**Background**

A robotics start-up gives its first public demonstrations next season: live shows and hands-on sessions in halls and foyers. It needs a large six-legged robot that walks among people, then gets onto wheels and skates by pushing with its legs. The first robot goes straight to the presenters, who must be able to run and repair it themselves.

**Goals**

- Walk at 0.3 m/s and step over a 25 mm cable cover.
- Skate at 1 m/s, and change between walking and skating unaided.
- Stand and coast without the drives working, and stay up if power is cut.
- Turn its face 80° to each side and from 15° down to 25° up, and hold it there.
- Sense people ahead and the floor in front of the front feet.
- Run for 1 hour on a charge, and charge with the batteries in place.

**Constraints**

- One robot a year.
- At most 12.5 kg, carried by one person with one hand.
- Parked, with head level, within 900 x 650 x 600 mm. Skating, it must fit an aisle 1 m wide.
- Any one foot must take 110 N while the robot stands. No payload.
- Indoors, dry, on smooth level floors.
- One control on the body must stop all motion while the computer keeps running.
- The head carries our present electronics: a computer board of 100 x 72 mm (12 V, 15 W) and two ball cameras, 54 mm across, each on an M4 thread.
- A presenter must be able to change a damaged leg part with hand tools. Spares must be obtainable singly.

**Design reasoning**

**What the floor asks of a leg**

At 11 kg the robot weighs 11 x 9.81 = 108 N. On three feet, the middle foot stands alone on its side and carries half, 54 N; the two corner feet carry 27 N each. The brief's 110 N is twice the middle foot's share.

**Decisions**

1. **Legs that lock.** A plain leg with a servo at the shoulder is simplest. With the foot 173 mm out from the hip and the shoulder 88 mm out, it needs 54 N x 85 mm = 4.6 N m just to stand. A large bus servo stalls at 7.3 N m, and I allow a fifth of that, 1.46 N m, for lasting load. So the servo drives a 35.5 mm crank and a 40.5 mm link to the heel of a bell-crank upper arm. At 58.7° crank and link are in line, the foot is at its lowest, and weight goes into the servo's bearings. In walking the legs stand at 59.5°, just past centre, where 54 N asks about 0.1 N m. If the gears creep, the link stops on the side plate at 76°, and the body has sunk about 6 mm.

2. **Walk on locked legs.** Off the lock, the foot moves 51 mm over 58.7° of crank, so 54 N asks 54 x 0.051 / 1.02 = 2.7 N m on average. That is possible for a step, not for standing. Walking therefore keeps loaded legs on their locks; only the crouch onto the wheels and the skating stroke work off them.

3. **Unpowered wheels on the shins.** Six hub motors would add drives and mass. Instead a 64 mm inline-skate wheel is bolted to each blade, and a small servo (3.1 N m stall, 0.62 lasting) leans the blade through a 37.5 mm crank and a lower arm. At 12° this crank also locks: the blade leans 39°, the wheel's axle is within 3° of level, and the tyre stands 11 mm below the foot. Toed 8° and pushed 20 mm sideways, the wheels roll the robot 20 / tan 8° = 140 mm a stroke.

4. **Swing servos beside the hips.** A swing servo on the hip axis would stack 47 mm of servo on the 40 mm of the lift servo. Standing in the deck's wings and driving through a link between a crank and a hip lever of 36 mm each, it lets the decks lie 64 mm apart. The hip turns in two flanged ball bearings, 53 mm apart, so the leg's tipping load stays off the servo. At 1.46 N m each, three feet push 3 x 1.46 / 0.173 = 25 N, or 2.3 m/s².

5. **Flat plate nearly everywhere.** For one robot, moulds and castings are out. Decks, side plates, arms and cranks are 3 mm 6061-T6, laser-cut and then reamed where pins and bushes sit. Arms, lift cranks and spread cranks work in pairs, one each side of the blade or servo, so a locked leg's load stays central. The blade is 12.7 mm plate because wheel and foot screw into its edge: an M6 thread leaves 3.3 mm on each side. It is spot-faced to 12.0 mm at its pivots, so end play does not depend on plate tolerance.

6. **Pivots.** Stainless axles of 8 mm run in flanged plastic bushes. Each end has a 6 mm spigot in a reamed hole and an M4 screw that pulls the plate onto a shoulder. The spigot locates; the screw only clamps.

7. **Neck.** A tilt servo in the head would add its mass and lead to what moves. It sits on the deck instead, between two cheeks, and tilts the neck by a four-bar; the pan servo rides on top. Two rubber buffers and a pad catch the neck when power goes.

8. **Head.** The computer, its converter and the fans stand in line and set its length; the head is 213 x 136 x 48 mm. A bent band closes it, with two 25 mm fans in the flat back.

9. **Two separate supplies.** One pack feeds the left legs and the tilt, the other the right legs and the pan. Ten stalled servos draw 6 x 5.2 + 4 x 1.7 = 38 A, so each side has a 40 A fuse, a 70 A contactor and a 40 A regulator, which holds a full pack's 16.8 V down to 14.8 V. The key switch carries only the head's feed and the contactor coils. Its middle position stops all twenty servos and leaves the computer on.

10. **Leads.** Each servo has its own fuse and supply cores. One loop crosses each hip between two clips, and leads bend at three diameters or more. The packs' unfused leads loop under the deck, 8 mm above a skid that takes a stand or kerb first.

11. **Rangers on the body.** One bracket under the nose holds a twin ranger looking ahead and two singles aimed at the floor before the front feet. On the head they would turn away with it.

**Making**

- Plates: laser-cut, drilled, reamed and tapped, anodised.
- Blades: the same, plus spot-facing on the mill.
- Axles, pins, hip stubs, wheel sleeves: turned stainless 303.
- Deck and skid posts, arm and wheel spacers: turned aluminium bar; head posts and seam bars: sawn square bar.
- Head band and nose bracket: 5052 sheet, laser-cut and bent. Handle: bent 6063 rod.
- Power board: FR4. Its two joint covers: printed flame-retardant ABS.
- Bought: 12 large and 8 small servos, wheels, bearings, bushes, rubber feet, two 4S 5 Ah packs, regulators, contactors, switch, sensors.

**Assembly and service**

1. Fit the power circuit, swing servos and rangers to the lower deck and wire them while it lies open.
2. Build each leg on one side plate, close it with the second, and add links and cranks from outside.
3. Lower the legs onto their hip stubs and screw on the swing cranks.
4. Lower the top deck with posts, handle and neck base; screw it from below, and the swing servos from above.
5. Add the neck links, then the head.
6. Screw the packs in from below on their trays, then the skids.

Packs charge in place through plugs reached from below. To change a leg, unplug the neck plug, the head's feed and the rangers' lead, unscrew and lift off the top deck, unscrew the swing crank, unplug the leg's loom at the board and at the swing servo, and free it from its clips.

**Check against the brief**

- Walking 0.3 m/s: to be tested. Hips swinging ±20° give 118 mm a step, so 0.39 s and about 100°/s; the lift cranks go 44.5° up and back in that time, about 230°/s, against 468°/s unloaded.
- 25 mm obstacle: to be tested. The foot lifts 34 mm in the gait and 51 mm at the end of the lift crank's travel, but a standing leg's wheel clears the floor by only 16 to 21 mm, so a foot must not land right beside the cover. The distance has to be worked out and built into the gait.
- Skating 1 m/s: to be tested. A 140 mm stroke in 0.14 s turns the spread crank at 230°/s, against 402°/s unloaded. I estimate 0.64 N m on the spread servo in the stroke, slightly over its lasting 0.62, so it sprints and then coasts on its locks. How long a sprint its heat allows has to be worked out at full mass; if too short, it needs a stronger spread servo.
- Changing between feet and wheels unaided: to be tested. The body crouches 45 mm on its lift servos, then two legs at a time spread in the air and come down on their wheels.
- Standing and coasting unpowered: to be tested. On its feet the lift locks; the spread drive relies on gear friction, and is least loaded at about -122°, with the foot under its upper pivot. Coasting, both cranks lock. Staying up if power is cut: missed. A cut during the crouch or a skating stroke finds the legs off their locks, with only gear friction to hold them. Each lift and spread crank needs a sprung latch that drops in when its supply fails and lets go only once its servo holds again; its strength has to be worked out for the crouch, the stroke and 110 N on a standing foot.
- 110 N on a foot: missed. On the lock the lift links share about 230 N, 7 MPa where they bear on the axle's spigots. The spread servo governs: with the foot wide, at -92°, it needs about 1.9 N m, against 0.62 lasting. The gait now ends there, and has to end near -122° instead, with the feet stepping wide only for the crouch; the load then has to be tested.
- Head travel: met; ±90°, 22° down, 29° up, against ±80°, 15° and 25°. Holding it 25° up: missed. I estimate 0.51 N m at 18° up and 0.77 at 29°, against 0.62 lasting, so the top of the range is for a glance. The tilt crank needs a brake that closes whenever the head rests or power goes, sized above 0.77 N m.
- Sensing ahead and at the floor: fitted, to be tested.
- Head electronics: met. The computer stands on four standoffs, its converter gives 12 V at 3 A against the 15 W asked, and each camera has an M4 screw through the lid. Whether the two fans cool it enough isn't shown: the closed head's temperature at full load has to be tested.
- One hour: to be tested. At 3 to 5 A a side plus half the head's 1.5 A and the coils' 0.3 A, 5 Ah lasts 0.85 to 1.3 h, less what it takes to hold the latches and brakes off. If a side draws over 4.1 A, less that share, it needs larger packs.
- Charging in place: met; each pack's XT60 and balance plug pull out from below while it stays strapped in.
- Mass and carrying with one hand: to be tested; 11 kg of the 12.5 allowed, without the latches and brakes, with one handle.
- Parked size: met; about 710 x 550 x 532 mm with legs square, within 900 x 650 x 600. Skating width: met, about 850 mm in the 1 m aisle.
- Stopping all motion with the computer on: missed. The key cuts all twenty drives and leaves the computer running, but the neck then sinks to a stop, and a skating robot rolls on, since its wheels have no brakes. Two opposite wheels need spring brakes, and their legs' hips latches, that the key's run position holds off, so that it still coasts on idle servos; the stopping distance has to be tested.
- Repair and single spares: to be tested. The leg's plates are screwed together, but most leg parts need the top deck off and the leg opened. A presenter has no press, so spare plates and hip blocks are supplied with their bushes, bearings and dowels already pressed in.

The latches for the legs and the brakes for neck and wheels are still missing from the model below, and the robot must not meet the public before all of them are fitted and tried. Together they may weigh 1.5 kg at most; that much would raise the leg loads above, reckoned at 11 kg, by 14%, and the spread servo's 0.64 N m in the skating stroke to 0.73.

design.py (build123d, millimetres) builds the pieces and their assembly, and ends with product, the parts list, where each made piece names the folder of its shop programs. Part 1 of 3:

FILE: design.py
"""Skating hexapod: six self-locking legs of laser-cut plate, 20 bus servos, a tilting neck and a panning head."""

import math
from collections import defaultdict
from functools import cache

from build123d import *


# ---------------------------------------------------------------- stock and fastenings
THIN, SHIM, PLATE, BLOCK, BLADE = 1.52, 2.66, 3.04, 6.35, 12.7
ROD = 6.35
CLEAR = {2: 2.2, 2.5: 2.7, 3: 3.4, 4: 4.2, 5: 5.3, 6: 6.2}
PITCH = {2: 0.4, 2.5: 0.45, 3: 0.5, 4: 0.7, 5: 0.8, 6: 1.0}
KEY = {2: 1.5, 2.5: 2, 3: 2.5, 4: 3}
CAP_HEAD = {2: 3.8, 2.5: 4.5, 3: 5.5}  # ISO 4762
BUTTON_HEAD = {2.5: (4.7, 1.4, 1.5), 3: (5.7, 1.65, 2), 4: (7.6, 2.2, 2.5), 5: (9.5, 2.75, 3), 6: (10.5, 3.3, 4)}  # ISO 7380: across, high, key
SUNK_HEAD = 6.72  # ISO 10642 M3
WASHER = (6.4, 12, 1.6)  # ISO 7089 M6: bore, outside, thick
DRILL_POINT = 118
LEAD_IN = 0.3

# ---------------------------------------------------------------- servos: x toward the nose, z along the output
HORN_FACE = 23.5
LARGE = dict(nose=13, tail=48.1, width=40.2, flange=17, back=20.5, boss_tail=41, boss_width=27, horn=28, horn_face=HORN_FACE, circle=22, screw=2.5, pilot=10, pilot_high=2.5, centre_screw=3, socket_z=6,
             holes=[(x, s * y) for x, y in ((-18, 17.3), (-40, 17.3), (-45.3, 11)) for s in (1, -1)])  # Dynamixel MX-64
SMALL = dict(nose=12.5, tail=38.1, width=35.6, flange=17 - SHIM, back=17.75, boss_tail=31.5, boss_width=22, horn=22, horn_face=HORN_FACE - PLATE, circle=16, screw=2, pilot=8, pilot_high=4.5, centre_screw=2.5, socket_z=0,
             holes=[(x, s * y) for x, y in ((5, 15), (-12, 15), (-29, 15), (-35.3, 8.5)) for s in (1, -1)])  # Dynamixel MX-28
HORN_THICK, HORN_HOLES, CASE_THREAD, SERVO_PLAY = 4.2, 8, 7, 0.4
SOCKET_X, SOCKET = 4, (10, 5, 8)  # three-pin bus socket in each flank: long, high, deep
SOCKET_PITCH, SOCKET_KEY, PLUG_PROUD, PLUG_PINCH = 2.5, 1.2, 1, 0.04  # Molex Mini-SPOX 5264, keyed by two corners and held by friction
CASE_CORNER, CASE_COVER, SEAM, NUT_POCKET, NUT_DROP, CASE_LAMP = 3, 7.5, 0.4, (5, 0.6, 3), 4, (0.5, 5, 3)

# ---------------------------------------------------------------- pivots
AXLE, AXLE_PLAY, END_PLAY = 8, 0.05, 0.3
SPIGOT, SPIGOT_PLAY, SPIGOT_LONG = 6, 0.03, 2.7  # each end of an axle stands in a reamed hole of its plate, up to a shoulder
COLLAR = 3 / 8 * 25.4  # cold-drawn bar, left unturned; it yields at 350 N/mm2 or more
TOMMY, BLADE_TOMMY = 3, 2  # cross holes for the pin that holds an axle against its screws
BUSH, BUSH_LONG, BUSH_FLANGE, BUSH_LIP, BUSH_OVER = 10, 4, 15, 1, 0.05  # iglidur GFM-0810-04, sold oversize for an H7 seat
BLADE_BOSS, SPOT_FACE = 12, 15.5  # the blade is spot-faced to width under its bushes, whatever the plate measures
PIN_FLATS, PIN_HEAD_HIGH = 3 / 8 * 25.4, 2.5  # hexagon bar
LINK_GAP = BUSH_LIP + END_PLAY / 2
HIP_BORE, HIP_RING, HIP_WIDE, HIP_FLANGE, HIP_LIP = 8, 16, 5, 18, 1.1  # bearing F688
HIP_RACE, HIP_BALLS, HIP_BALL = 10.6, 12, 2.4  # across its inner ring, its circle of balls and one ball
HIP_SEAT, STUB_SEAT = HIP_RING - 0.01, HIP_BORE - 0.02  # the outer ring is pressed, N7; the still inner ring slides onto its stub
STUB_FLATS, STUB_LAND, STUB_LONG, STUB_LEAD = 7 / 16 * 25.4, (10.5, 0.5), 6, 0.8  # hexagon bar
DOWEL, DOWEL_LONG, DOWEL_OUT, DOWEL_PRESS, DOWEL_PLAY, DOWEL_DEEP = 2, 6, 2.8, 0.02, 0.03, 4.5  # ISO 2338
SKATE_BORE, SKATE_RING, SKATE_WIDE, HUB_PINCH = 8, 22, 7, 0.05  # bearing 608

# ---------------------------------------------------------------- body
HIP_X, HIP_PITCH, HIP_Z = 70, 300, 225.5
DECK_GAP = 64
LOWER_TOP, TOP_UNDER = HIP_Z - DECK_GAP / 2, HIP_Z + DECK_GAP / 2
LOWER_UNDER, DECK_TOP = LOWER_TOP - PLATE, TOP_UNDER + PLATE
SPINE_HALF, RAIL_OUT, RAIL_X, WINDOW_R = 24, 42, 33, 2
SPINE_WINDOWS = [(8, 70), (93, 207), (230, 292)]
RAIL_HOLE_X, RAIL_HOLE_ROWS, WING_HOLES = 28.5, (14, 62, 120, 178, 237, 284), (28, 57)
WING_ANGLE, WING_REACH, WING_HALF, WING_BAR = 45, 50, 21.5, 9.3
SWING_OFFSET, SWING_CRANK, SWING_BOW, SWING_RANGE = 71, 36, 14, 35
LOBE_R, LOBE_TIP, NOTCH_X = 13, 87, 61
HANDLE_SPAN, HANDLE_Y, HANDLE_HIGH, HANDLE_ROD, HANDLE_BEND, HANDLE_THREAD = 102, -41, 46, 9.525, 15, 10
BAY_Y, BAY_POSTS = HIP_PITCH / 2, 48
BAY_SPOTS = [(sx * RAIL_X, sy * BAY_Y + d * BAY_POSTS) for sx in (1, -1) for sy in (1, -1) for d in (1, -1)]
WING_POSTS = [(sx * 114, -92) for sx in (1, -1)]
POSTS = [(0, -HIP_PITCH), (0, 0), (0, HIP_PITCH), *WING_POSTS, *BAY_SPOTS]
POST_THREAD = 9
BAR_Y = 81
PAD, PAD_SPOTS = (15, 16, 2), [*BAY_SPOTS, (0, -BAR_Y), (0, BAR_Y), (0, 219)]
TIE, TIE_ROWS, TIE_HEAD = (3.6, 1), (-121, -179), 4.5
LOW_SPACER, BOARD_SPACER, SWITCH_SPACER, COMPUTER_SPACER, SPACER_FLATS, SPACER_THREAD = 13, 8, 45, 17, 4.5, 6  # male-female standoffs, M2.5
HIGH_SPACER = DECK_GAP - LOW_SPACER - 2 * LARGE["flange"]
SWING_SERVO_Z = LOWER_TOP + LOW_SPACER + LARGE["flange"]
PACK, PACK_WINDOW, PACK_LEADS = (47, 139, 48), (53, 142), 10  # the packs go in from below, their leads low at the inner end
HATCH, NOTCH, GUARD_WALL, GUARD_LIP = (40, 8, 52), (24, 60, 77), 1.2, 3  # under the board and round the packs' leads: wide, from y, to y
TRAY_WIDE, TRAY_LONG, TRAY_SCREW_Y, STRAP_WIDE, STRAP = 78, 78, 30, 25, 1.5
BALANCE_X, BALANCE_PLUG, BALANCE_Y = 8.5, (17, 9, 7), 60.5  # JST XH, five ways, parked under the inner end of its tray
SKID, SKID_Y, SKID_POST, SKID_POST_X = (20, 37), -57, 35, 19  # one under each pack's plug and the loop of its leads
ALARM, ALARM_HOLES = (36, 22, 5), [(sx * 12, sy * 4) for sx in (1, -1) for sy in (1, -1)]
BOARD, BOARD_HOLES = (56, 136, 1.6), [(sx * 24, sy * 64) for sx in (1, -1) for sy in (1, -1)]
# Under the board, for the front pack; the rear pack's are these turned half round
PLUG_Y, PLUG, PLUG_PLUS, PLUG_PIN = -44, (16, 8, 24), 3.6, 4.5  # XT60: plus at x = PLUG_PLUS, minus opposite
FUSE_Y, FUSE_HOLDER, FUSE_BLADE, FUSE_PEG = -27, (6, 20, 17.5), (5, 19, 21.5), 2.4  # ATO
COVER, COVER_Y, COVER_WALL, COVER_ROOF = (15.6, 31, 5), -33.2, 1, 1.2  # on the board, over the plug's and the fuse's solder joints
# The board's wire holes and sockets, on the left
WIRE_HOLE, CONTACTOR_WIRE, REGULATOR_OUT, REGULATOR_RETURN = 3.75, (6, -12.5), (14, 13), (14, -13)
LEG_PLUG_X, LEG_PLUG_ROWS, NECK_PLUG, HEAD_FEED, KEY_PLUG = 21.5, {-HIP_PITCH: -49, 0: 29, HIP_PITCH: 49}, (0, -62), (13, -63), (22, -12.8)
LOOM_PITCH, LOOM_PLUG = 3, (3.7, 7.4, 17.5)  # Micro-Fit 3.0: length beyond its pins, width, height
SWITCH_Y, SWITCH_SCREW_X, SWITCH_BUSH, SWITCH_FLAT, SWITCH_NECK, SWITCH_BLOCK = -42, 32, 12, 5.3, 8, (20, 20, 18)
# A 70 A relay of the ISO 7588 maxi size on each side of the lower deck, with flag receptacles on its tabs
CONTACTOR, CONTACTOR_AT, CONTACTOR_EARS, TAB_REACH, POWER_FLAG, COIL_FLAGS = (27, 27, 26), (50, -56), 19, 9.5, (12, 6, 15), (6, 10, 9)
REGULATOR, REGULATOR_AT, REGULATOR_EARS = (56, 36, 18), (44, -10), 32  # one under each side of the lower deck
EAR = 2.5  # of contactors, regulators and converter: their screws end inside the plate
NOSE_RANGER_Y = -262
# Leads across, and their bends' radius in diameters. A core of 0.35 mm2 is 1.3 across, one of 0.75 mm2 1.8
LOOM, HIP_LEAD, POWER, KEY_LEAD, BALANCE_LEAD, BUS, SENSOR_LEAD, CORE, BEND = 5.5, 4.5, 4, 3.5, 3.5, 3, 2, 1.3, 3
CLIP, CLIP_GAP, BUNDLE_EYE, LOOM_X, NOSE_CLIP_Z, FLANK_CLIP = (8, 6, 1), 4, 7, 43, -5, (-7, 13)
HIP_FORK, HIP_CLIP_LEAN, TAIL_LANE, ALARM_LANE = (23, 35), 30, 5, 22
# Two points of the loop over a hip: outward, toward the swing servo, and heading. It swings wider where the leg's clip is on the servo's side.
HIP_LOOP, WIDE_HIP_LOOP = ((13, 45, 229), (-10, 12, 262)), ((5, 52, 187), (-24, 25, 287))

# ---------------------------------------------------------------- leg: x outward from the hip, y up from the lift servo, z across
LIFT_AT, ARM_AT, SPREAD_AT = (23, 0), (88, 41), (88, -9)
LIFT_CRANK, LIFT_LINK, ARM_HEEL, UPPER_ARM, ARM_ANGLE = 35.5, 40.5, 35, 81, 105
SPREAD_CRANK, SPREAD_HUB, LOWER_ARM, BLADE_PIVOTS, PIVOT_LEAN = 37.5, 12, 115, 101, 13.4
UPPER_BOW, LOWER_BOW, ARM_WIDE, EYE_R = 11, 27, 13, 8.5
LIFT_RANGE, SPREAD_RANGE = (0, 68), (-143, 14)  # dead centres: lift 58.7, spread 12; without power the lift link stops on the side plate at 76
SIDE_IN, ARM_IN = LARGE["flange"], BLADE_BOSS / 2 + LINK_GAP
CARRIER_BACK, CARRIER_HALF, BLOCK_FRONT = -28, 28.6, 18
BLOCK_IN = SWING_SERVO_Z + HORN_FACE - HIP_Z
BLOCK_SCREWS = [14 - 12 * k for k in range(4)]
BLOCK_DOWEL = sum(BLOCK_SCREWS) / len(BLOCK_SCREWS)
EDGE_THREAD = 6
STUB_STEP = DECK_GAP / 2 - BLOCK_IN - BLOCK - HIP_LIP
UPPER_TIE, LOWER_TIE = (ARM_HEEL / 2, ARM_ANGLE), (15, -47)  # arm spacers: distance and angle from the inner pivot
# Outlines run anticlockwise: x, y, the outward bow of the edge to the next corner, the corner's radius.
SIDE_OUTLINE = [(CARRIER_BACK, -CARRIER_HALF, 0, 2), (14, -CARRIER_HALF, 0, 2), (18, -39, -3, 1), (44, -25.5, 0, 0), (58, -25.5, 0, 0), (72, -27.5, 0, 0), (101.5, -27.5, 2.5, 10), (110, 15, 0.5, 0), (108, 46, 0, 0.6),
                (103, 36, 0, 1), (100, 59, 0, 0.6), (96, 47, 0.5, 1), (88, 77, 0, 0.6), (85, 63, 0.7, 1), (73, 91, 0, 0.6), (72, 80, 1, 1), (54, 98, -2, 0.6), (44, 74, -1, 0), (19, 45, 1, 8), (13, CARRIER_HALF, 0, 2), (CARRIER_BACK, CARRIER_HALF, 0, 2)]
SIDE_WINDOW = [(42, -18, 0, 8), (69, -18, 0, 8), (69, 27, 0, 6), (79, 43, 2, 8), (72, 73, 0, 8), (57, 80, 0, 8), (22.5, 36, 0, 9), (27, 21, -3.5, 3), (42, 0, 0, 0)]
FOOT_SEAT, FOOT_D, FOOT_HIGH, FOOT_RIM, FOOT_STUD, FOOT_THREAD = 298, 14, 12, (17, 4), 8, 9.5
WHEEL_SEAT, WHEEL_LEAN, WHEEL_D, WHEEL_WIDE, HUB_D, WHEEL_STAND, WHEEL_THREAD = (-20, -268), 36.5, 64, 24, 40, 4, 14
SLEEVE, SLEEVE_FLANGE, SLEEVE_LONG, SPACER_BORE = SKATE_BORE - 0.03, 11, WHEEL_WIDE - 0.8, SKATE_BORE + 0.1
TEETH = [((24, -242), (17, -250)), ((31, -210), (22.5, -218)), ((36, -174), (27.5, -184)), ((40, -137), (31.5, -147)),
         ((45, -97), (34.5, -110)), ((47, -56), (35.5, -70)), ((48, -13), (35.5, -27)), ((47, 33), (35.5, 15))]  # tip and gullet, from the foot up
BLADE_SLOT = [(23, -89, 0, 0), (28, -89, 1.5, 0), (27, 38, 7, 1.5), (10, -20, 0, 0), (18.3, -89, 0, 0)]
BLADE_EYE = [(7, -243, 0, 1.5), (-10, -269, 0, 1.5), (4, -280, 0, 1.5)]
# The stance: side, hip y, the side of the hip where its swing servo stands, swing rearward, lift crank, spread crank.
LEGS = {"left front": (1, -HIP_PITCH, 1, -33, 59.5, -140), "left middle": (1, 0, 1, 0, 61, -138), "left rear": (1, HIP_PITCH, -1, 19, 65, -119),
        "right front": (-1, -HIP_PITCH, 1, -16, 59.5, -95), "right middle": (-1, 0, 1, 5, 65, -125), "right rear": (-1, HIP_PITCH, -1, 8, 63, -135)}

# ---------------------------------------------------------------- neck: x rearward from the low axle, y up, z to the left
# A four-bar: the uprights rock on the low axle, and the couplers, which carry the head, join their tops to the cranks.
NECK_Y, NECK_HIGH = -314, 12
TILT_AT, UPRIGHT, UPRIGHT_BOW, COUPLER, TILT_POSE, TILT_RANGE = (72, 7), 70, 3, 51, 128, (25, 160)  # the head looks 22 down to 29 up
NECK_FEET, NECK_FOOT_LONG, NECK_FOOT_PITCH, FOOT_RAIL = (17, 95), 16, 9, (20.5, 34)  # a rail outside each cheek, with a lug at each end
# Without power the neck sinks to one end of its range: the cranks onto two buffers, or the shelf onto a pad on the tilt servo
BUFFER, BUFFER_HIGH, BUFFER_STUD, NECK_PAD, NECK_PAD_X = 8, 12, 6, (10, 3), 50
PAN_BACK, PAN_HIGH, PAN, PAN_RANGE = 36, 103, 20, 90
COUPLER_IN = HORN_FACE + PLATE + LINK_GAP
SHELF_TOP = PAN_HIGH - SMALL["horn_face"] - SMALL["flange"]
SHELF_FRONT, SHELF_STEP, SHELF_BACK, SHELF_BOW, SHELF_HALF, SHELF_SCREWS, SHELF_THREAD = -39, -8, 15.5, 3, 19.5, (-4, 11), 6
CHEEK_OUTLINE = [(-9, -NECK_HIGH, 0, 9), (104, -NECK_HIGH, 0, 1), (104, -2, -2, 3), (85, 25.5, 0, 8), (39, 25.5, 4, 0), (-9, 6, 0, 6)]
CHEEK_WINDOW = [(10, 0, 0, 3), (30, 0, 0, 4), (30, 19, 2, 3)]

# ---------------------------------------------------------------- head: origin on the pan horn, y to the rear
HEAD_R, HEAD_CENTRE, HEAD_REAR, HEAD_HIGH, HEAD_TAPER, HEAD_CORNER = 68, -33, 112, 48, 10, 2
BAND_SEAM, BAND_PLAY, BAND_SCREW_Z = 0.4, 0.3, 8
HEAD_POST = HEAD_HIGH - PLATE - THIN
FRONT_POST_ANGLE, SIDE_POSTS, REAR_POST_X = 23.5, (4, 105), 34
SEAM_SCREW_X, SEAM_FOOT_X = 24.5, 12
LID_WINDOW = (75, 60, -45)
VENT_AT, VENT_R, VENT_HOLE, VENT_HOLES = (37, 40), 11, 3, 10
EYE_D, EYE_X, EYE_Y, EYE_HIGH, EYE_STALK = 54, 34, -4, 30, 10
ANTENNA_X, ANTENNA_Y, ANTENNA_D, ANTENNA_KNEE, ANTENNA_ROD, ANTENNA_LEAN = 35, 82, 9, 24, 88, 22
SMA, SMA_PITCH, SMA_FLATS, SMA_NUT, SMA_GRIP, SMA_TAIL = 6.35, 25.4 / 36, 8, 2, 5, 6  # RP-SMA, 1/4-36 UNS
SMA_LONG = THIN + SMA_NUT + SMA_GRIP
FAN, FAN_THICK, FAN_X, FAN_Z, FAN_HOLES, FAN_HOLE, GRILLE, GRILLE_HOLE = 25, 10, 15.5, 27, 20, 2.8, 17, 4
COMPUTER, COMPUTER_Y = (72, 100, 1.6), -25  # Pico-ITX
COMPUTER_HOLES = [(sx * 32, sy * 46) for sx in (1, -1) for sy in (1, -1)]
CONVERTER_Y, CONVERTER_EARS, ADAPTER_Y = 70, 29, -6
LEAD_HOLE, LEAD_HOLE_Y, EYE_LEAD_HOLE, EYE_LEAD_Y = 17, 27, 8, 20
BOW_BACK, BOW_HIGH, BOW_R = 107, 77, 10  # the slack of the head's feed and the rangers' lead, from the neck's low axle

# ---------------------------------------------------------------- rangers, on one bracket under the nose
SINGLE = dict(wide=25, holes=[(-8.5, -7.5), (8.5, 7.5)], cans=(0,), can=15.5, board=(22, 20))
TWIN = dict(wide=50, screws=RAIL_X, holes=[(-20.3, -7.5), (20.3, 7.5)], cans=(-12.5, 12.5), can=15, board=(46, 21))
RANGER_BOARD, RANGER_DROP, BRACKET_SCREW_Y, BRACKET_BASE, BRACKET_DROP, BRACKET_R, BRACKET_RELIEF = 1.6, 14.5, 10, 22, 25, 2, 1
GROUND_X, GROUND_LEAN, GROUND_TAB, GROUND_ALONG = 39, 40, 26, 14  # the ground rangers look so far ahead of plumb, at the floor before the front feet

# ---------------------------------------------------------------- hole patterns that two pieces share
HANDLE_FEET = [(side * HANDLE_SPAN / 2, HANDLE_Y) for side in (1, -1)]
SWITCH_SCREWS = [(side * SWITCH_SCREW_X, SWITCH_Y) for side in (1, -1)]
TRAY_SCREWS = [(sx * RAIL_X, sy * TRAY_SCREW_Y) for sx in (1, -1) for sy in (1, -1)]
TRAY_THREADS = [(x, y + end * BAY_Y) for end in (1, -1) for x, y in TRAY_SCREWS]
REGULATOR_SCREWS = [(side * REGULATOR_AT[0], REGULATOR_AT[1] + end * REGULATOR_EARS) for side in (1, -1) for end in (1, -1)]
CONTACTOR_SCREWS = [(side * CONTACTOR_AT[0], CONTACTOR_AT[1] + end * CONTACTOR_EARS) for side in (1, -1) for end in (1, -1)]
SKID_POSTS = [(side * SKID_POST_X, end * SKID_Y) for side in (1, -1) for end in (1, -1)]
ALARM_SCREWS = [(x, y + end * BAR_Y) for end in (1, -1) for x, y in ALARM_HOLES]
RAIL_HOLES = [(sx * RAIL_HOLE_X, sy * y) for sx in (1, -1) for sy in (1, -1) for y in RAIL_HOLE_ROWS]
NECK_SCREWS = [(x, y) for x, y in RAIL_HOLES if y <= -RAIL_HOLE_ROWS[-2]]
HIPS = [(side * HIP_X, y) for side, y, *_ in LEGS.values()]
PLUG_PINS = [(side * PLUG_PLUS, end * PLUG_Y) for side in (1, -1) for end in (1, -1)]
WIRE_HOLES = [(side * x, y) for side in (1, -1) for x, y in (CONTACTOR_WIRE, REGULATOR_OUT, REGULATOR_RETURN)]
NOSE_SCREWS = [(side * TWIN["screws"], NOSE_RANGER_Y + BRACKET_SCREW_Y) for side in (1, -1)]


# ================================================================ plane geometry
def polar(r, angle, start=(0, 0)):
    return start[0] + r * math.cos(math.radians(angle)), start[1] + r * math.sin(math.radians(angle))


def heading(a, b):
    return math.degrees(math.atan2(b[1] - a[1], b[0] - a[0]))


def meet(a, ra, b, rb):
    """The pin that is ra from a and rb from b, on the left of the line from a to b."""
    d = math.dist(a, b)
    return polar(ra, heading(a, b) + math.degrees(math.acos((ra * ra + d * d - rb * rb) / (2 * ra * d))), a)


def leg_pins(lift, spread):
    """Knuckle, heel, top, spread and low pin of a leg at these crank angles."""
    knuckle, spread_pin = polar(LIFT_CRANK, lift, LIFT_AT), polar(SPREAD_CRANK, spread, SPREAD_AT)
    heel = meet(knuckle, LIFT_LINK, ARM_AT, ARM_HEEL)
    top = polar(UPPER_ARM, heading(ARM_AT, heel) - ARM_ANGLE, ARM_AT)
    return knuckle, heel, top, spread_pin, meet(top, BLADE_PIVOTS, spread_pin, LOWER_ARM)


def horn_holes(servo):
    return [polar(servo["circle"] / 2, 360 * k / HORN_HOLES) for k in range(HORN_HOLES)]


def turned(points, at, angle):
    return [polar(y, angle + 90, polar(x, angle, at)) for x, y in points]


def wing(along, across):
    """A point of the wing behind the left middle hip: along its servo toward the tail, and across it away from the hip."""
    return turned([(along, across)], (HIP_X, SWING_OFFSET), WING_ANGLE)[0]


def on_swing_servo(side, hip_y, way, spots):
    """Points about a swing servo, whose y is given toward its hip."""
    return turned([(x, side * way * y) for x, y in spots], (side * HIP_X, hip_y + way * SWING_OFFSET), heading((side, way), (0, 0)))


LOW_SPOTS, HIGH_SPOTS = LARGE["holes"][:4], [LARGE["holes"][0], *LARGE["holes"][2:]]


def on_wings(spots):
    return [spot for leg in LEGS.values() for spot in on_swing_servo(*leg[:3], spots)]


def head_posts():
    """x, y and the heading of the band's screw for each post of the head."""
    inner = HEAD_R - THIN
    front = math.sqrt(inner**2 - (ROD / 2) ** 2) - ROD / 2
    left = [(*polar(front, FRONT_POST_ANGLE - 90, (0, HEAD_CENTRE)), FRONT_POST_ANGLE - 90),
            *[(*turned([(inner - ROD / 2, run)], (0, HEAD_CENTRE), HEAD_TAPER)[0], HEAD_TAPER) for run in SIDE_POSTS], (REAR_POST_X, HEAD_REAR - THIN - ROD / 2, 90)]
    return left + [(-x, y, 180 - a) for x, y, a in left]


# ================================================================ sketches and features that pieces share
def outline(corners):
    """A face of lines and arcs through corners (x, y, bow, radius)."""
    with BuildSketch() as face:
        with BuildLine():
            for a, b in zip(corners, corners[1:] + corners[:1]):
                SagittaArc(a[:2], b[:2], -a[2]) if a[2] else Line(a[:2], b[:2])
        make_face()
        for x, y, _, radius in corners:
            if radius:
                fillet(face.vertices().sort_by_distance((x, y, 0))[0], radius)
    return face.sketch if face.face().normal_at().Z > 0 else Sketch([-face.face()])


def holes(d, spots):
    with BuildSketch() as round_holes:
        with Locations(*spots):
            Circle(d / 2)
    return round_holes.sketch


def rims(piece, d):
    """The edges of a piece's holes of this diameter."""
    return [edge for edge in piece.edges().filter_by(GeomType.CIRCLE) if edge.is_closed and abs(2 * edge.radius - d) < 0.001]


def bowed_bar(length, bow, wide, eye, blend):
    """A bar along x with an eye at each end, bowed toward -y."""
    with BuildSketch() as bar:
        SlotArc(Edge.make_three_point_arc((0, 0), (length / 2, -bow), (length, 0)), wide)
        with Locations((0, 0), (length, 0)):
            Circle(eye)
        fillet([v for v in bar.vertices() if 0.01 < v.X < length - 0.01 and abs(v.Y) > 0.01], blend)
    return bar.sketch


def crank_blank(servo, hub, throw, eye):
    """A crank from a servo's horn to a pin, with its pilot and horn holes."""
    lean = math.degrees(math.acos((hub - eye) / throw))
    with BuildSketch() as crank:
        with BuildLine():
            ThreePointArc(polar(hub, lean), (-hub, 0), polar(hub, -lean))
            Line(polar(hub, -lean), polar(eye, -lean, (throw, 0)))
            ThreePointArc(polar(eye, -lean, (throw, 0)), (throw + eye, 0), polar(eye, lean, (throw, 0)))
            Line(polar(eye, lean, (throw, 0)), polar(hub, lean))
        make_face()
        add(horn_pattern(servo), mode=Mode.SUBTRACT)
        add(holes(SPIGOT, [(throw, 0)]), mode=Mode.SUBTRACT)
    return crank.sketch


def horn_pattern(servo):
    with BuildSketch() as pattern:
        Circle(servo["pilot"] / 2 + 0.1)
        add(holes(CLEAR[servo["screw"]], horn_holes(servo)))
    return pattern.sketch


def servo_boss(servo, play=0.0):
    """The raised middle of a servo's face, with chamfered tail corners."""
    tail, half, cut = -servo["boss_tail"] - play, servo["boss_width"] / 2 + play, 4
    return outline([(0, -half, 0, 0), (0, half, 0, 0), (tail + cut, half, 0, 1), (tail, half - cut, 0, 1), (tail, cut - half, 0, 1), (tail + cut, -half, 0, 1)])


def servo_seat(servo):
    """The window and the screw holes of a plate that lies on a servo's flange."""
    with BuildSketch() as seat:
        add(servo_boss(servo, SERVO_PLAY))
        Circle(servo["horn"] / 2 + SERVO_PLAY + 0.3)
        add(holes(CLEAR[2.5], servo["holes"]))
    return seat.sketch


def spun(profile):
    """A solid about z from (radius, z) corners."""
    with BuildPart() as solid:
        with BuildSketch(Plane.XZ):
            with BuildLine():
                Polyline(*profile, close=True)
            make_face()
        revolve(axis=Axis.Z)
    return solid.part


def core_drill(d):
    return round(d - PITCH[d], 2)


def drill_depth(d, depth):
    return depth + 3 * PITCH[d]


def drill_point(d):
    return d / 2 / math.tan(math.radians(DRILL_POINT / 2))


def drilled(d, depth):
    """A blind hole from z = 0 downward."""
    return spun([(0, 0), (d / 2, 0), (d / 2, -depth), (0, -depth - drill_point(d))])


def tapped(d, depth):
    """A blind tapped hole from z = 0 downward, with its drill's run-out and point."""
    core, floor = core_drill(d), drill_depth(d, depth)
    return spun([(0, 0), (d / 2, 0), (d / 2, -depth), (core / 2, -depth), (core / 2, -floor), (0, -floor - drill_point(core))])


def facing(at, way):
    return Plane(origin=at, z_dir=way).location


def stepped(steps, bore=0.0, lead=LEAD_IN):
    """A turned piece from z = 0 up through (diameter, length) steps, chamfered at both ends."""
    profile, z = [], 0
    for d, length in steps:
        profile += [(d / 2, z), (d / 2, z + length)]
        z += length
    first, last = steps[0][0] / 2, steps[-1][0] / 2
    return spun([(bore / 2, 0), (first - LEAD_IN, 0), (first, LEAD_IN), *profile[1:-1], (last, z - lead), (last - lead, z), (bore / 2, z)])


def tapped_rod(steps, d, depth):
    with BuildPart() as rod:
        add(stepped(steps))
        with Locations(Pos(0, 0, sum(length for _, length in steps)), Rot(180, 0, 0)):
            add(tapped(d, depth), mode=Mode.SUBTRACT)
    return rod.part


def corners_of(flats):
    return flats / math.cos(math.radians(30))


def from_hexagon(flats, steps, bore, lead=LEAD_IN):
    """A piece turned from hexagon bar."""
    with BuildPart() as piece:
        with BuildSketch():
            RegularPolygon(flats / 2, 6, major_radius=False)
        extrude(amount=sum(length for _, length in steps))
        add(stepped(steps, bore, lead), mode=Mode.INTERSECT)
    return piece.part


# ================================================================ body
@cache
def deck_blank():
    """What both decks share: the zigzag outline, the lattice of the wings, the hips' and the posts' holes."""
    def on_rail(across):
        return RAIL_OUT, SWING_OFFSET + RAIL_OUT - HIP_X + across * math.sqrt(2)

    def about_bay(corners):
        return [(x, HIP_PITCH - y, 0, r) for x, y, _, r in reversed(corners)]

    end, inside = WING_REACH - WING_BAR, WING_HALF - WING_BAR
    corner = wing(WING_REACH, -WING_HALF)
    flank = [(NOTCH_X, corner[1] - corner[0] + NOTCH_X, 0, 5), (*corner, 0, 5)]
    quarter = [*flank, (sum(corner) - BAY_Y, BAY_Y, 0, 8), *about_bay(flank), (LOBE_TIP + 4, HIP_PITCH + 3, 0, LOBE_R), (50, HIP_PITCH + 24, 0, 30)]
    half = [*[(x, -y, 0, r) for x, y, _, r in reversed(quarter)], (LOBE_TIP, 0, 0, LOBE_R), *quarter, (0, HIP_PITCH + 5, 0, 60)]
    servo_window = [(*on_rail(-inside), 0, 5), (*wing(end, -inside), 0, 3), (*wing(end, inside), 0, 3), (*on_rail(inside), 0, 5)]
    handle_window = [(RAIL_OUT, 51, 0, 4), (51 + HIP_X - SWING_OFFSET + inside * math.sqrt(2), 51, 0, 6), *servo_window[1:]]
    triangle = [(*on_rail(WING_HALF), 0, 2.5), (*wing(end, WING_HALF), 0, 3), (RAIL_OUT, sum(wing(end, 0)) - RAIL_OUT, 0, 8)]
    rear = [servo_window, triangle, about_bay(triangle), about_bay(servo_window)]
    front = [[(x, -y, 0, r) for x, y, _, r in window] for window in (handle_window, *rear[1:])]
    windows = [outline(window) for window in rear + front]
    hips = [(side, y) for side, y, *_ in LEGS.values()]
    drillings = [holes(HIP_BORE, HIPS), holes(CLEAR[4], [(side * 46, y) for side, y in hips]),
                 holes(CLEAR[2], [(side * 45, y + d) for side, y in hips if y for d in (13, -13)]), holes(CLEAR[3], POSTS),
                 holes(CLEAR[2.5], on_wings(LOW_SPOTS))]
    mirrored = [window.rotate(Axis.Y, 180) for window in windows]
    with BuildSketch() as deck:
        add(outline(half + [(-x, -y, 0, r) for x, y, _, r in half]))
        add(windows + mirrored + drillings, mode=Mode.SUBTRACT)
    return deck.sketch


def spine_windows(spans):
    """Windows (width, from y, to y) down the middle of a deck, the same toward both ends."""
    with BuildSketch() as windows:
        for wide, y0, y1 in spans:
            with Locations((0, (y0 + y1) / 2), (0, -(y0 + y1) / 2)):
                RectangleRounded(wide, y1 - y0, WINDOW_R)
    return windows.sketch


def make_top_deck():
    spare = [spot for spot in RAIL_HOLES if spot not in NECK_SCREWS] + on_wings([(LARGE["holes"][-1][0], -across) for across in WING_HOLES])
    with BuildPart() as deck:
        with BuildSketch():
            add(deck_blank())
            add([spine_windows([(2 * SPINE_HALF, *span) for span in SPINE_WINDOWS]), holes(CLEAR[4], HANDLE_FEET), holes(CLEAR[2], spare + ALARM_SCREWS),
                 holes(CLEAR[2.5], on_wings(LARGE["holes"][4:])), holes(CLEAR[3], NECK_SCREWS)], mode=Mode.SUBTRACT)
        extrude(amount=PLATE)
        with Locations(*[(x, y, PLATE) for x, y in POSTS]):
            CounterSinkHole(CLEAR[3] / 2, SUNK_HEAD / 2, counter_sink_angle=90)
    return deck.part


def make_lower_deck():
    """The sunk heads centre the posts, and so bring the two decks' hip holes into line."""
    spine = [HATCH, (*NOTCH[:2], BAY_Y), (PACK_WINDOW[0], BAY_Y - PACK_WINDOW[1] / 2, BAY_Y + PACK_WINDOW[1] / 2), (2 * SPINE_HALF, *SPINE_WINDOWS[2])]
    with BuildPart() as deck:
        with BuildSketch():
            add(deck_blank())
            add([spine_windows(spine), holes(CLEAR[3], SKID_POSTS)], mode=Mode.SUBTRACT)
            add([holes(3, TRAY_THREADS), holes(2.5, BOARD_HOLES + NOSE_SCREWS + REGULATOR_SCREWS + CONTACTOR_SCREWS + SWITCH_SCREWS)], mode=Mode.SUBTRACT)  # M3 and M2.5 threads
        extrude(amount=PLATE)
        with Locations(*[facing((x, y, 0), (0, 0, -1)) for x, y in POSTS]):
            CounterSinkHole(CLEAR[3] / 2, SUNK_HEAD / 2, counter_sink_angle=90)
    return deck.part


def make_deck_post():
    return tapped_rod([(ROD, DECK_GAP)], 3, POST_THREAD)


def make_belly_skid():
    """Takes a stand or a kerb in place of a pack's leads, and leaves their plug and fuse open to the hand."""
    half = [(SKID[0] / 2, -SKID[1] / 2, 0, 6), (SKID_POST_X + 9, 0, 0, 6), (SKID[0] / 2, SKID[1] / 2, 0, 6)]
    with BuildPart() as skid:
        extrude(outline(half + [(-x, -y, 0, r) for x, y, _, r in half]), PLATE)
        with Locations(*[facing((side * SKID_POST_X, 0, 0), (0, 0, -1)) for side in (1, -1)]):
            CounterSinkHole(CLEAR[3] / 2, SUNK_HEAD / 2, counter_sink_angle=90)
    return skid.part


def make_skid_post():
    return tapped_rod([(ROD, SKID_POST)], 3, POST_THREAD)


def make_handle():
    half = HANDLE_SPAN / 2
    with BuildPart() as handle:
        with BuildLine(Plane.XZ):
            FilletPolyline((-half, 0), (-half, HANDLE_HIGH), (half, HANDLE_HIGH), (half, 0), radius=HANDLE_BEND)
        with BuildSketch():
            with Locations((-half, 0)):
                Circle(HANDLE_ROD / 2)
        sweep()
        with Locations(*[facing((x, 0, 0), (0, 0, -1)) for x in (half, -half)]):
            add(tapped(4, HANDLE_THREAD), mode=Mode.SUBTRACT)
    return handle.part


def make_battery_tray():
    """Closes a bay from below; the strap runs through its two slots."""
    with BuildPart() as tray:
        with BuildSketch() as plan:
            Rectangle(TRAY_WIDE, TRAY_LONG)
            Rectangle(PACK[0] - 7, PACK[1] - 9)
            fillet(plan.vertices(), 4)
            with Locations(*[(side * (PACK[0] / 2 + 1.25), 0) for side in (1, -1)]):
                SlotOverall(STRAP_WIDE + 4, 2.5, rotation=90, mode=Mode.SUBTRACT)
            with Locations((0, 38), (0, -38)):
                RectangleRounded(24, 36, 5, mode=Mode.SUBTRACT)
            add(holes(CLEAR[3], TRAY_SCREWS), mode=Mode.SUBTRACT)
        extrude(amount=THIN)
    return tray.part


def flatted(d, flat_at):
    """A circle with one flat, on +y."""
    with BuildSketch() as section:
        Circle(d / 2)
        with Locations((0, flat_at)):
            Rectangle(d, d, align=(Align.CENTER, Align.MIN), mode=Mode.SUBTRACT)
    return section.sketch


def make_switch_plate():
    """The flat in its hole keeps the switch from turning with the key."""
    with BuildPart() as plate:
        with BuildSketch():
            RectangleRounded(2 * SWITCH_SCREW_X + 10, 22, 8)
            add(flatted(SWITCH_BUSH + 0.3, SWITCH_FLAT + 0.2), mode=Mode.SUBTRACT)
            add(holes(CLEAR[2.5], [(side * SWITCH_SCREW_X, 0) for side in (1, -1)]), mode=Mode.SUBTRACT)
        extrude(amount=PLATE)
    return plate.part


def make_power_board():
    """Shares out each pack to the servos of one side; the middle post passes through it."""
    with BuildPart() as board:
        with BuildSketch():
            RectangleRounded(BOARD[0], BOARD[1], 2)
            Circle(ROD / 2 + 1, mode=Mode.SUBTRACT)
            add(holes(CLEAR[2.5], BOARD_HOLES), mode=Mode.SUBTRACT)
            add([holes(PLUG_PIN, PLUG_PINS), holes(WIRE_HOLE, WIRE_HOLES), holes(FUSE_PEG, [(0, FUSE_Y), (0, -FUSE_Y)])], mode=Mode.SUBTRACT)
        extrude(amount=BOARD[2])
    return board.part


def make_joint_cover():
    """Shuts in the only bare metal that lies ahead of a pack's fuse; its roof is on z = 0, and its rim is bonded to the board with neutral silicone."""
    with BuildPart() as cover:
        with BuildSketch():
            RectangleRounded(*COVER[:2], 2 * COVER_WALL)
        extrude(amount=COVER[2])
        with BuildSketch(Plane.XY.offset(COVER_ROOF)):
            RectangleRounded(COVER[0] - 2 * COVER_WALL, COVER[1] - 2 * COVER_WALL, COVER_WALL)
        extrude(amount=COVER[2], mode=Mode.SUBTRACT)
    return cover.part


BRACKET_WIDE, BRACKET_FOOT = 2 * GROUND_X + SINGLE["wide"], (BRACKET_R + THIN + BRACKET_RELIEF, BRACKET_BASE - BRACKET_RELIEF)
GROUND_BEND = (BRACKET_BASE, -THIN - BRACKET_R)


def on_ground_tab(along, out):
    """y and z of a point so far along a tab from its bend, and so far out from the bend's centre."""
    return turned([(along, out)], GROUND_BEND, -GROUND_LEAN)[0]


def ground_ranger_place(side):
    """On the underside of a tab, z along the ranger's beam."""
    return Pos(side * GROUND_X, *on_ground_tab(GROUND_ALONG, BRACKET_R)) * Rot(180 - GROUND_LEAN, 0, 0)


def make_nose_bracket():
    """Its foot lies under z = 0 behind y = 0. The twin ranger's face hangs down in front, and a tab slopes down behind on each side for a ground ranger."""
    (front, rear), outer = BRACKET_FOOT, BRACKET_R + THIN
    with BuildPart() as bracket:
        with Locations((0, (front + rear) / 2, -THIN / 2)):
            Box(BRACKET_WIDE, rear - front, THIN)
        with BuildSketch(Plane.YZ) as section:
            Polygon((0, 0), (0, -BRACKET_DROP), (THIN, -BRACKET_DROP), (THIN, -THIN), (front, -THIN), (front, 0), align=None)
            fillet(section.vertices().sort_by_distance((THIN, -THIN, 0))[0], BRACKET_R)
            fillet(section.vertices().sort_by_distance((0, 0, 0))[0], outer)
        extrude(amount=TWIN["wide"] / 2, both=True)
        with BuildSketch(Plane.YZ.offset(GROUND_X), Plane.YZ.offset(-GROUND_X)):
            with BuildLine():
                Polyline((BRACKET_BASE, 0), (rear, 0), (rear, -THIN), (BRACKET_BASE, -THIN))
                Polyline(*[on_ground_tab(*corner) for corner in ((0, BRACKET_R), (GROUND_TAB, BRACKET_R), (GROUND_TAB, outer), (0, outer))])
                for radius in (BRACKET_R, outer):
                    CenterArc(GROUND_BEND, radius, 90, -GROUND_LEAN)
            make_face()
        extrude(amount=SINGLE["wide"] / 2, both=True)
        extrude(holes(CLEAR[2.5], [(side * TWIN["screws"], BRACKET_SCREW_Y) for side in (1, -1)]), -THIN, mode=Mode.SUBTRACT)
        extrude(Plane.XZ * holes(CLEAR[2], [(x, z - RANGER_DROP) for x, z in TWIN["holes"]]), -THIN, mode=Mode.SUBTRACT)
        with Locations(*[ground_ranger_place(side) * Pos(*spot) for side in (1, -1) for spot in SINGLE["holes"]]):
            Hole(CLEAR[2] / 2, 2 * THIN)
    return bracket.part


# ================================================================ leg
BLOCK_SCREW_SPOTS = [(x, way * (BLOCK_IN + BLOCK / 2)) for x in BLOCK_SCREWS for way in (1, -1)]
BLOCK_DOWEL_SPOTS = [(BLOCK_DOWEL, way * (BLOCK_IN + BLOCK / 2)) for way in (1, -1)]


def make_side_plate():
    """Carries both servos and the upper arm's axle; the lift link works inside its window."""
    with BuildPart() as plate:
        with BuildSketch():
            add(outline(SIDE_OUTLINE))
            add(outline(SIDE_WINDOW), mode=Mode.SUBTRACT)
            with Locations(LIFT_AT):
                add(servo_seat(LARGE), mode=Mode.SUBTRACT)
            with Locations(SPREAD_AT):
                add(servo_seat(SMALL), rotation=-90, mode=Mode.SUBTRACT)
            add(holes(CLEAR[2.5], BLOCK_SCREW_SPOTS), mode=Mode.SUBTRACT)
            add([holes(DOWEL + DOWEL_PLAY, BLOCK_DOWEL_SPOTS), holes(SPIGOT, [ARM_AT])], mode=Mode.SUBTRACT)
        extrude(amount=PLATE)
    return plate.part


def make_servo_shim():
    """Packs the narrow spread servo out to the side plates."""
    front, back, half = 9.5, SMALL["tail"] + 0.7, SMALL["width"] / 2 + 0.7
    with BuildPart() as shim:
        with BuildSketch():
            add(outline([(front, -half, 0, 1), (front, half, 0, 1), (-back, half, 0, 3), (-back, -half, 0, 3)]))
            add(servo_seat(SMALL), mode=Mode.SUBTRACT)
            with Locations((front, 0)):
                Rectangle(2 * front, SMALL["boss_width"] + 2 * SERVO_PLAY, mode=Mode.SUBTRACT)
        extrude(amount=SHIM)
    return shim.part


def hip_block(tail):
    """Joins the side plates and seats a hip bearing; tail: the corners of its inner end."""
    with BuildPart() as block:
        extrude(outline([(BLOCK_FRONT, -SIDE_IN, 0, 1), (BLOCK_FRONT, SIDE_IN, 0, 1), (CARRIER_BACK + 2, SIDE_IN, 0, 1), *tail, (CARRIER_BACK + 2, -SIDE_IN, 0, 1)]), BLOCK)
        Hole(HIP_SEAT / 2)
        chamfer(rims(block, HIP_SEAT), LEAD_IN)
        with Locations(*[facing((BLOCK_DOWEL, side * SIDE_IN, BLOCK / 2), (0, side, 0)) for side in (1, -1)]):
            add(drilled(DOWEL - DOWEL_PRESS, DOWEL_DEEP), mode=Mode.SUBTRACT)
        with Locations(*[facing((x, side * SIDE_IN, BLOCK / 2), (0, side, 0)) for x in BLOCK_SCREWS for side in (1, -1)]):
            add(tapped(2.5, EDGE_THREAD), mode=Mode.SUBTRACT)
    return block.part


def make_lower_hip_block():
    return hip_block([])


def make_upper_hip_block():
    """Its tail is the lever that the swing link pulls."""
    tip = -SWING_CRANK - 6.5
    with BuildPart() as block:
        add(hip_block([(CARRIER_BACK - 2, 6.5, 0, 4), (tip, 6.5, 0, 6), (tip, -6.5, 0, 6), (CARRIER_BACK - 2, -6.5, 0, 4)]))
        with Locations((-SWING_CRANK, 0)):
            Hole(SPIGOT / 2)
    return block.part


STUB_SPIGOT = (HIP_BORE - SPIGOT_PLAY, SPIGOT_LONG)


def make_hip_stub():
    """Its spigot stands in a deck, its hexagon takes a socket, and its land bears on the inner ring alone."""
    return from_hexagon(STUB_FLATS, [STUB_SPIGOT, (corners_of(STUB_FLATS), STUB_STEP - STUB_LAND[1]), STUB_LAND, (STUB_SEAT, STUB_LONG)], 5, STUB_LEAD)


def make_swing_crank():
    with BuildPart() as crank:
        extrude(crank_blank(LARGE, 15, SWING_CRANK, 6.5), PLATE)
    return crank.part


def make_swing_link():
    """Bowed toward the spine, clear of the carrier's corner."""
    with BuildPart() as link:
        with BuildSketch():
            add(bowed_bar(SWING_OFFSET, SWING_BOW, 9, BUSH_FLANGE / 2, 4))
            add(holes(BUSH, [(0, 0), (SWING_OFFSET, 0)]), mode=Mode.SUBTRACT)
        extrude(amount=PLATE)
        chamfer(rims(link, BUSH), LEAD_IN)
    return link.part


def make_lift_crank():
    with BuildPart() as crank:
        with BuildSketch():
            add(crank_blank(LARGE, 15, LIFT_CRANK, EYE_R))
            add(outline([(17, -7, 0, 2), (33, 0, 0, 2), (17, 7, 0, 2)]), mode=Mode.SUBTRACT)
        extrude(amount=PLATE)
    return crank.part


def make_lift_link():
    with BuildPart() as link:
        with BuildSketch():
            add(bowed_bar(LIFT_LINK, -1.5, ARM_WIDE, 8, 10))
            add(holes(BUSH, [(0, 0)]), mode=Mode.SUBTRACT)
            add(holes(SPIGOT, [(LIFT_LINK, 0)]), mode=Mode.SUBTRACT)
        extrude(amount=PLATE)
        chamfer(rims(link, BUSH), LEAD_IN)
    return link.part


def make_upper_arm():
    """A bell crank: the lift link pushes its heel, and its long end carries the blade."""
    heel = polar(ARM_HEEL, ARM_ANGLE)
    with BuildPart() as arm:
        with BuildSketch():
            add(bowed_bar(UPPER_ARM, UPPER_BOW, ARM_WIDE, EYE_R, 10))
            add(outline([(*polar(7, ARM_ANGLE + 90, heel), 0, 0), (*polar(7, ARM_ANGLE + 90), 0, 0), (0, 0, 0, 0), (UPPER_ARM / 2, -UPPER_BOW, 0, 0),
                         (UPPER_ARM / 2, ARM_WIDE / 2 - UPPER_BOW - 0.5, -8, 0), (*polar(7, ARM_ANGLE - 90, heel), 0, 0)]))
            with Locations(heel):
                Circle(EYE_R)
            add(holes(BUSH, [(0, 0), heel]), mode=Mode.SUBTRACT)
            add(holes(SPIGOT, [(UPPER_ARM, 0)]), mode=Mode.SUBTRACT)
            add(holes(CLEAR[3], [polar(*UPPER_TIE)]), mode=Mode.SUBTRACT)
        extrude(amount=PLATE)
        chamfer(rims(arm, BUSH), LEAD_IN)
    return arm.part


def make_lower_arm():
    with BuildPart() as arm:
        with BuildSketch():
            add(bowed_bar(LOWER_ARM, LOWER_BOW, ARM_WIDE, EYE_R, 10))
            add(holes(BUSH, [(0, 0)]), mode=Mode.SUBTRACT)
            add(holes(SPIGOT, [(LOWER_ARM, 0)]), mode=Mode.SUBTRACT)
            add(holes(CLEAR[3], [polar(*LOWER_TIE)]), mode=Mode.SUBTRACT)
        extrude(amount=PLATE)
        chamfer(rims(arm, BUSH), LEAD_IN)
    return arm.part


def make_spread_crank():
    """The neck's tilt servo takes the same crank, on the same horn spacer."""
    with BuildPart() as crank:
        extrude(crank_blank(SMALL, SPREAD_HUB, SPREAD_CRANK, EYE_R), PLATE)
    return crank.part


def make_horn_spacer():
    with BuildPart() as spacer:
        with BuildSketch():
            Circle(SMALL["horn"] / 2 + 0.5)
            add(horn_pattern(SMALL), mode=Mode.SUBTRACT)
        extrude(amount=PLATE)
    return spacer.part


BLADE_EYES = [(0, 0), polar(BLADE_PIVOTS, PIVOT_LEAN - 90)]
SPOT_DEEP = (BLADE - BLADE_BOSS) / 2
WHEEL_WAY = (*polar(1, 180 - WHEEL_LEAN), 0)

def make_blade():
    """Saw-backed shin: origin on the upper pivot, the foot straight below it, the wheel's boss on the inner edge."""
    back = [corner for tip, gullet in TEETH for corner in ((*tip, 0, 0.6), (*gullet, -0.6, 1))]
    front = [(30, 81, -5, 0.6), (-11, 4, 0, 9), (-6, -18, -1.5, 0), (13, -96, -3, 0), (12, -205, -4, 0),
             (*polar(18.5, 90 - WHEEL_LEAN, WHEEL_SEAT), 0, 0), (*polar(-10, 90 - WHEEL_LEAN, WHEEL_SEAT), -2.5, 1)]
    with BuildPart() as blade:
        with BuildSketch():
            add(outline([(-6.5, -FOOT_SEAT, 0, 0), (6.5, -FOOT_SEAT, -2.5, 0), *back, *front]))
            add(outline(BLADE_SLOT), mode=Mode.SUBTRACT)
            add(outline(BLADE_EYE), mode=Mode.SUBTRACT)
            add(holes(BUSH, BLADE_EYES), mode=Mode.SUBTRACT)
        extrude(amount=BLADE)
        with Locations(*[(x, y, z) for x, y in BLADE_EYES for z in (0, BLADE)]):
            Cylinder(SPOT_FACE / 2, 2 * SPOT_DEEP, mode=Mode.SUBTRACT)
        chamfer(rims(blade, BUSH), LEAD_IN)
        with Locations(facing((*WHEEL_SEAT, BLADE / 2), WHEEL_WAY)):
            add(tapped(6, WHEEL_THREAD), mode=Mode.SUBTRACT)
        with Locations(facing((0, -FOOT_SEAT, BLADE / 2), (0, -1, 0))):
            add(tapped(4, FOOT_THREAD), mode=Mode.SUBTRACT)
    return blade.part


AXLE_THREAD, AXLE_END = 8.8, (SPIGOT - SPIGOT_PLAY, SPIGOT_LONG)


def journal(outer, inner):
    return AXLE - AXLE_PLAY, outer - inner + LINK_GAP


def axle(middle, tommy):
    """A spigot and a thread at each end of the middle steps, and a cross hole halfway."""
    with BuildPart() as rod:
        add(tapped_rod([AXLE_END, *middle, AXLE_END], 4, AXLE_THREAD))
        with Locations(facing((0, 0, SPIGOT_LONG + sum(length for _, length in middle) / 2), (1, 0, 0))):
            Hole(tommy / 2)
    return rod.part


def collar_axle(outer, inner):
    """Clamped between plates 2 x outer apart; its collar stands between the bushes of plates 2 x inner apart."""
    return axle([journal(outer, inner), (COLLAR, 2 * (inner - LINK_GAP)), journal(outer, inner)], TOMMY)


def make_arm_axle():
    return collar_axle(SIDE_IN, ARM_IN)


def make_knuckle_axle():
    return collar_axle(HORN_FACE, SIDE_IN)


def make_spread_axle():
    return collar_axle(HORN_FACE, ARM_IN)


def make_neck_axle():
    return collar_axle(HORN_FACE, SMALL["flange"])


def make_blade_axle():
    return axle([(AXLE - AXLE_PLAY, 2 * ARM_IN)], BLADE_TOMMY)


def make_arm_spacer():
    return stepped([(ROD, 2 * ARM_IN)], 3)


PIN_JOURNAL = LINK_GAP + PLATE + END_PLAY / 2


def make_link_pin():
    return from_hexagon(PIN_FLATS, [(corners_of(PIN_FLATS), PIN_HEAD_HIGH), (AXLE - AXLE_PLAY, PIN_JOURNAL), AXLE_END], 4)


def make_wheel_sleeve():
    """Short of the outer bearing's face, so that the bolt clamps the inner rings."""
    return stepped([(SLEEVE_FLANGE, WHEEL_STAND), (SLEEVE, SLEEVE_LONG)], CLEAR[6])


def make_wheel_spacer():
    return stepped([(SLEEVE_FLANGE, WHEEL_WIDE - 2 * SKATE_WIDE)], SPACER_BORE)


# ================================================================ neck and head
NECK_FOOT_SCREWS = [(x + d * NECK_FOOT_PITCH / 2, BLOCK / 2 - NECK_HIGH) for x in NECK_FEET for d in (1, -1)]
SHELF_SCREW_SPOTS = [(PAN_BACK + x, SHELF_TOP - BLOCK / 2) for x in SHELF_SCREWS]
TILT_KNUCKLE = polar(SPREAD_CRANK, TILT_POSE, TILT_AT)
NECK_TOP = meet((0, 0), UPRIGHT, TILT_KNUCKLE, COUPLER)
CHEEK_OUT = SMALL["flange"] + PLATE


def buffer_spot():
    """Where the lower edge of a tilt crank comes down on a buffer's rim, with the head fully up."""
    edge = math.radians(TILT_RANGE[1]) + math.acos((SPREAD_HUB - EYE_R) / SPREAD_CRANK)
    rise = BLOCK + BUFFER_HIGH - NECK_HIGH - TILT_AT[1]
    return round(TILT_AT[0] + (SPREAD_HUB - rise * math.sin(edge)) / math.cos(edge) - BUFFER / 2, 1), round(HORN_FACE + PLATE / 2)


def make_neck_cheek():
    with BuildPart() as cheek:
        with BuildSketch():
            add(outline(CHEEK_OUTLINE))
            add(outline(CHEEK_WINDOW), mode=Mode.SUBTRACT)
            with Locations(TILT_AT):
                add(servo_seat(SMALL), mode=Mode.SUBTRACT)
            add(holes(2.5, NECK_FOOT_SCREWS), mode=Mode.SUBTRACT)  # M2.5 threads
            add(holes(BUSH, [(0, 0)]), mode=Mode.SUBTRACT)
        extrude(amount=PLATE)
        chamfer(rims(cheek, BUSH), LEAD_IN)
    return cheek.part


def make_neck_foot():
    """The left rail, x along the neck and y out from its middle; turned over, it is the right one."""
    front, rear = NECK_FEET[0] - NECK_FOOT_LONG / 2, NECK_FEET[1] + NECK_FOOT_LONG / 2
    inner, outer = FOOT_RAIL
    with BuildPart() as foot:
        with BuildSketch():
            add(outline([(front, CHEEK_OUT, 0, 1), (front + NECK_FOOT_LONG, CHEEK_OUT, 0, 1), (front + NECK_FOOT_LONG, inner, 0, 1), (rear - NECK_FOOT_LONG, inner, 0, 1),
                         (rear - NECK_FOOT_LONG, CHEEK_OUT, 0, 1), (rear, CHEEK_OUT, 0, 1), (rear, outer, 0, 3), (front, outer, 0, 3)]))
            add(holes(3, [buffer_spot(), *[(y - NECK_Y, x) for x, y in NECK_SCREWS if x > 0]]), mode=Mode.SUBTRACT)  # M3 threads
        extrude(amount=BLOCK)
        with Locations(*[facing((x, outer, BLOCK / 2), (0, 1, 0)) for x, _ in NECK_FOOT_SCREWS]):
            Hole(CLEAR[2.5] / 2)
    return foot.part


def make_neck_upright():
    with BuildPart() as upright:
        with BuildSketch():
            add(bowed_bar(UPRIGHT, -UPRIGHT_BOW, ARM_WIDE, 8, 10))
            add(holes(SPIGOT, [(0, 0), (UPRIGHT, 0)]), mode=Mode.SUBTRACT)
        extrude(amount=PLATE)
    return upright.part


def make_neck_coupler():
    """Pinned to a crank and an upright; its wing carries the shelf."""
    corner = (PAN_BACK + SHELF_BACK + 2, SHELF_TOP + 2)
    with BuildPart() as coupler:
        with BuildSketch():
            with Locations(TILT_KNUCKLE):
                add(bowed_bar(COUPLER, 2, ARM_WIDE, 8, 10), rotation=heading(TILT_KNUCKLE, NECK_TOP))
            add(outline([(*TILT_KNUCKLE, 0, 0), (*polar(7.9, 10, TILT_KNUCKLE), 0, 0), (*corner, 0, 4), (*polar(7.9, 80, NECK_TOP), 0, 0), (*NECK_TOP, -2, 0)]))
            add(holes(BUSH, [TILT_KNUCKLE, NECK_TOP]), mode=Mode.SUBTRACT)
            add(holes(CLEAR[3], SHELF_SCREW_SPOTS), mode=Mode.SUBTRACT)
        extrude(amount=PLATE)
        chamfer(rims(coupler, BUSH), LEAD_IN)
    return coupler.part


def make_neck_shelf():
    """The pan servo stands on it; its narrow front passes between the uprights."""
    half = [(SHELF_FRONT, -SHELF_HALF, 0, 3), (SHELF_STEP, -SHELF_HALF, 0, 2), (SHELF_STEP, -COUPLER_IN, 0, 1), (SHELF_BACK, -COUPLER_IN, SHELF_BOW, 1)]
    with BuildPart() as shelf:
        with BuildSketch():
            add(outline(half + [(x, -y, 0, r) for x, y, _, r in reversed(half)]))
            add(servo_seat(SMALL), mode=Mode.SUBTRACT)
        extrude(amount=BLOCK)
        with Locations(*[facing((x, side * COUPLER_IN, BLOCK / 2), (0, side, 0)) for x in SHELF_SCREWS for side in (1, -1)]):
            add(tapped(3, SHELF_THREAD), mode=Mode.SUBTRACT)
    return shelf.part


def teardrop(inset):
    """The head's plan, so far inside the band's outer face."""
    r, rear = HEAD_R - inset, HEAD_REAR - inset
    x, y = polar(r, HEAD_TAPER, (0, HEAD_CENTRE))
    corner, radius = x - (rear - y) * math.tan(math.radians(HEAD_TAPER)), HEAD_CORNER + THIN - inset
    return outline([(x, y, 0, 0), (corner, rear, 0, radius), (-corner, rear, 0, radius), (-x, y, y - HEAD_CENTRE + r, 0)])


FLOOR_THREADS = [*[(x, y + COMPUTER_Y) for x, y in COMPUTER_HOLES], (CONVERTER_EARS, CONVERTER_Y), (-CONVERTER_EARS, CONVERTER_Y)]
SEAM_BAR_Y = HEAD_REAR - THIN - ROD / 2
SEAM_BAR_Z = (PLATE + ROD / 2, HEAD_HIGH - THIN - ROD / 2)
SEAM_FEET = [(side * SEAM_FOOT_X, SEAM_BAR_Y) for side in (1, -1)]


def make_head_floor():
    with BuildPart() as floor:
        with BuildSketch():
            add(teardrop(THIN + BAND_PLAY))
            add(horn_pattern(SMALL), mode=Mode.SUBTRACT)
            add(holes(CLEAR[3], [post[:2] for post in head_posts()] + SEAM_FEET), mode=Mode.SUBTRACT)
            add(holes(2.5, FLOOR_THREADS), mode=Mode.SUBTRACT)  # M2.5 threads
            add(holes(LEAD_HOLE, [(0, LEAD_HOLE_Y)]), mode=Mode.SUBTRACT)
            with Locations((0, -42)):
                RectangleRounded(40, 28, 8, mode=Mode.SUBTRACT)  # air inlet
        extrude(amount=PLATE)
    return floor.part


def make_head_lid():
    with BuildPart() as lid:
        with BuildSketch():
            add(teardrop(THIN + BAND_PLAY))
            with Locations((0, LID_WINDOW[2])):
                RectangleRounded(*LID_WINDOW[:2], 2, mode=Mode.SUBTRACT)
            add(holes(CLEAR[3], [post[:2] for post in head_posts()]), mode=Mode.SUBTRACT)
            for d, x, y in ((CLEAR[4], EYE_X, EYE_Y), (6.5, ANTENNA_X, ANTENNA_Y), (EYE_LEAD_HOLE, EYE_X, EYE_LEAD_Y)):
                add(holes(d, [(x, y), (-x, y)]), mode=Mode.SUBTRACT)
            add(holes(CLEAR[2], [(-14, 22), (-14, 55), (14, 22), (14, 55)]), mode=Mode.SUBTRACT)
            with Locations(VENT_AT):
                with PolarLocations(VENT_R, VENT_HOLES):
                    Circle(VENT_HOLE / 2, mode=Mode.SUBTRACT)
        extrude(amount=THIN)
    return lid.part


FAN_SCREWS = [(sx * FAN_HOLES / 2, sy * FAN_HOLES / 2) for sx in (1, -1) for sy in (1, -1)]
GRILLE_SPOTS = [polar(GRILLE / 2, 45 * k + 22.5) for k in range(8)]
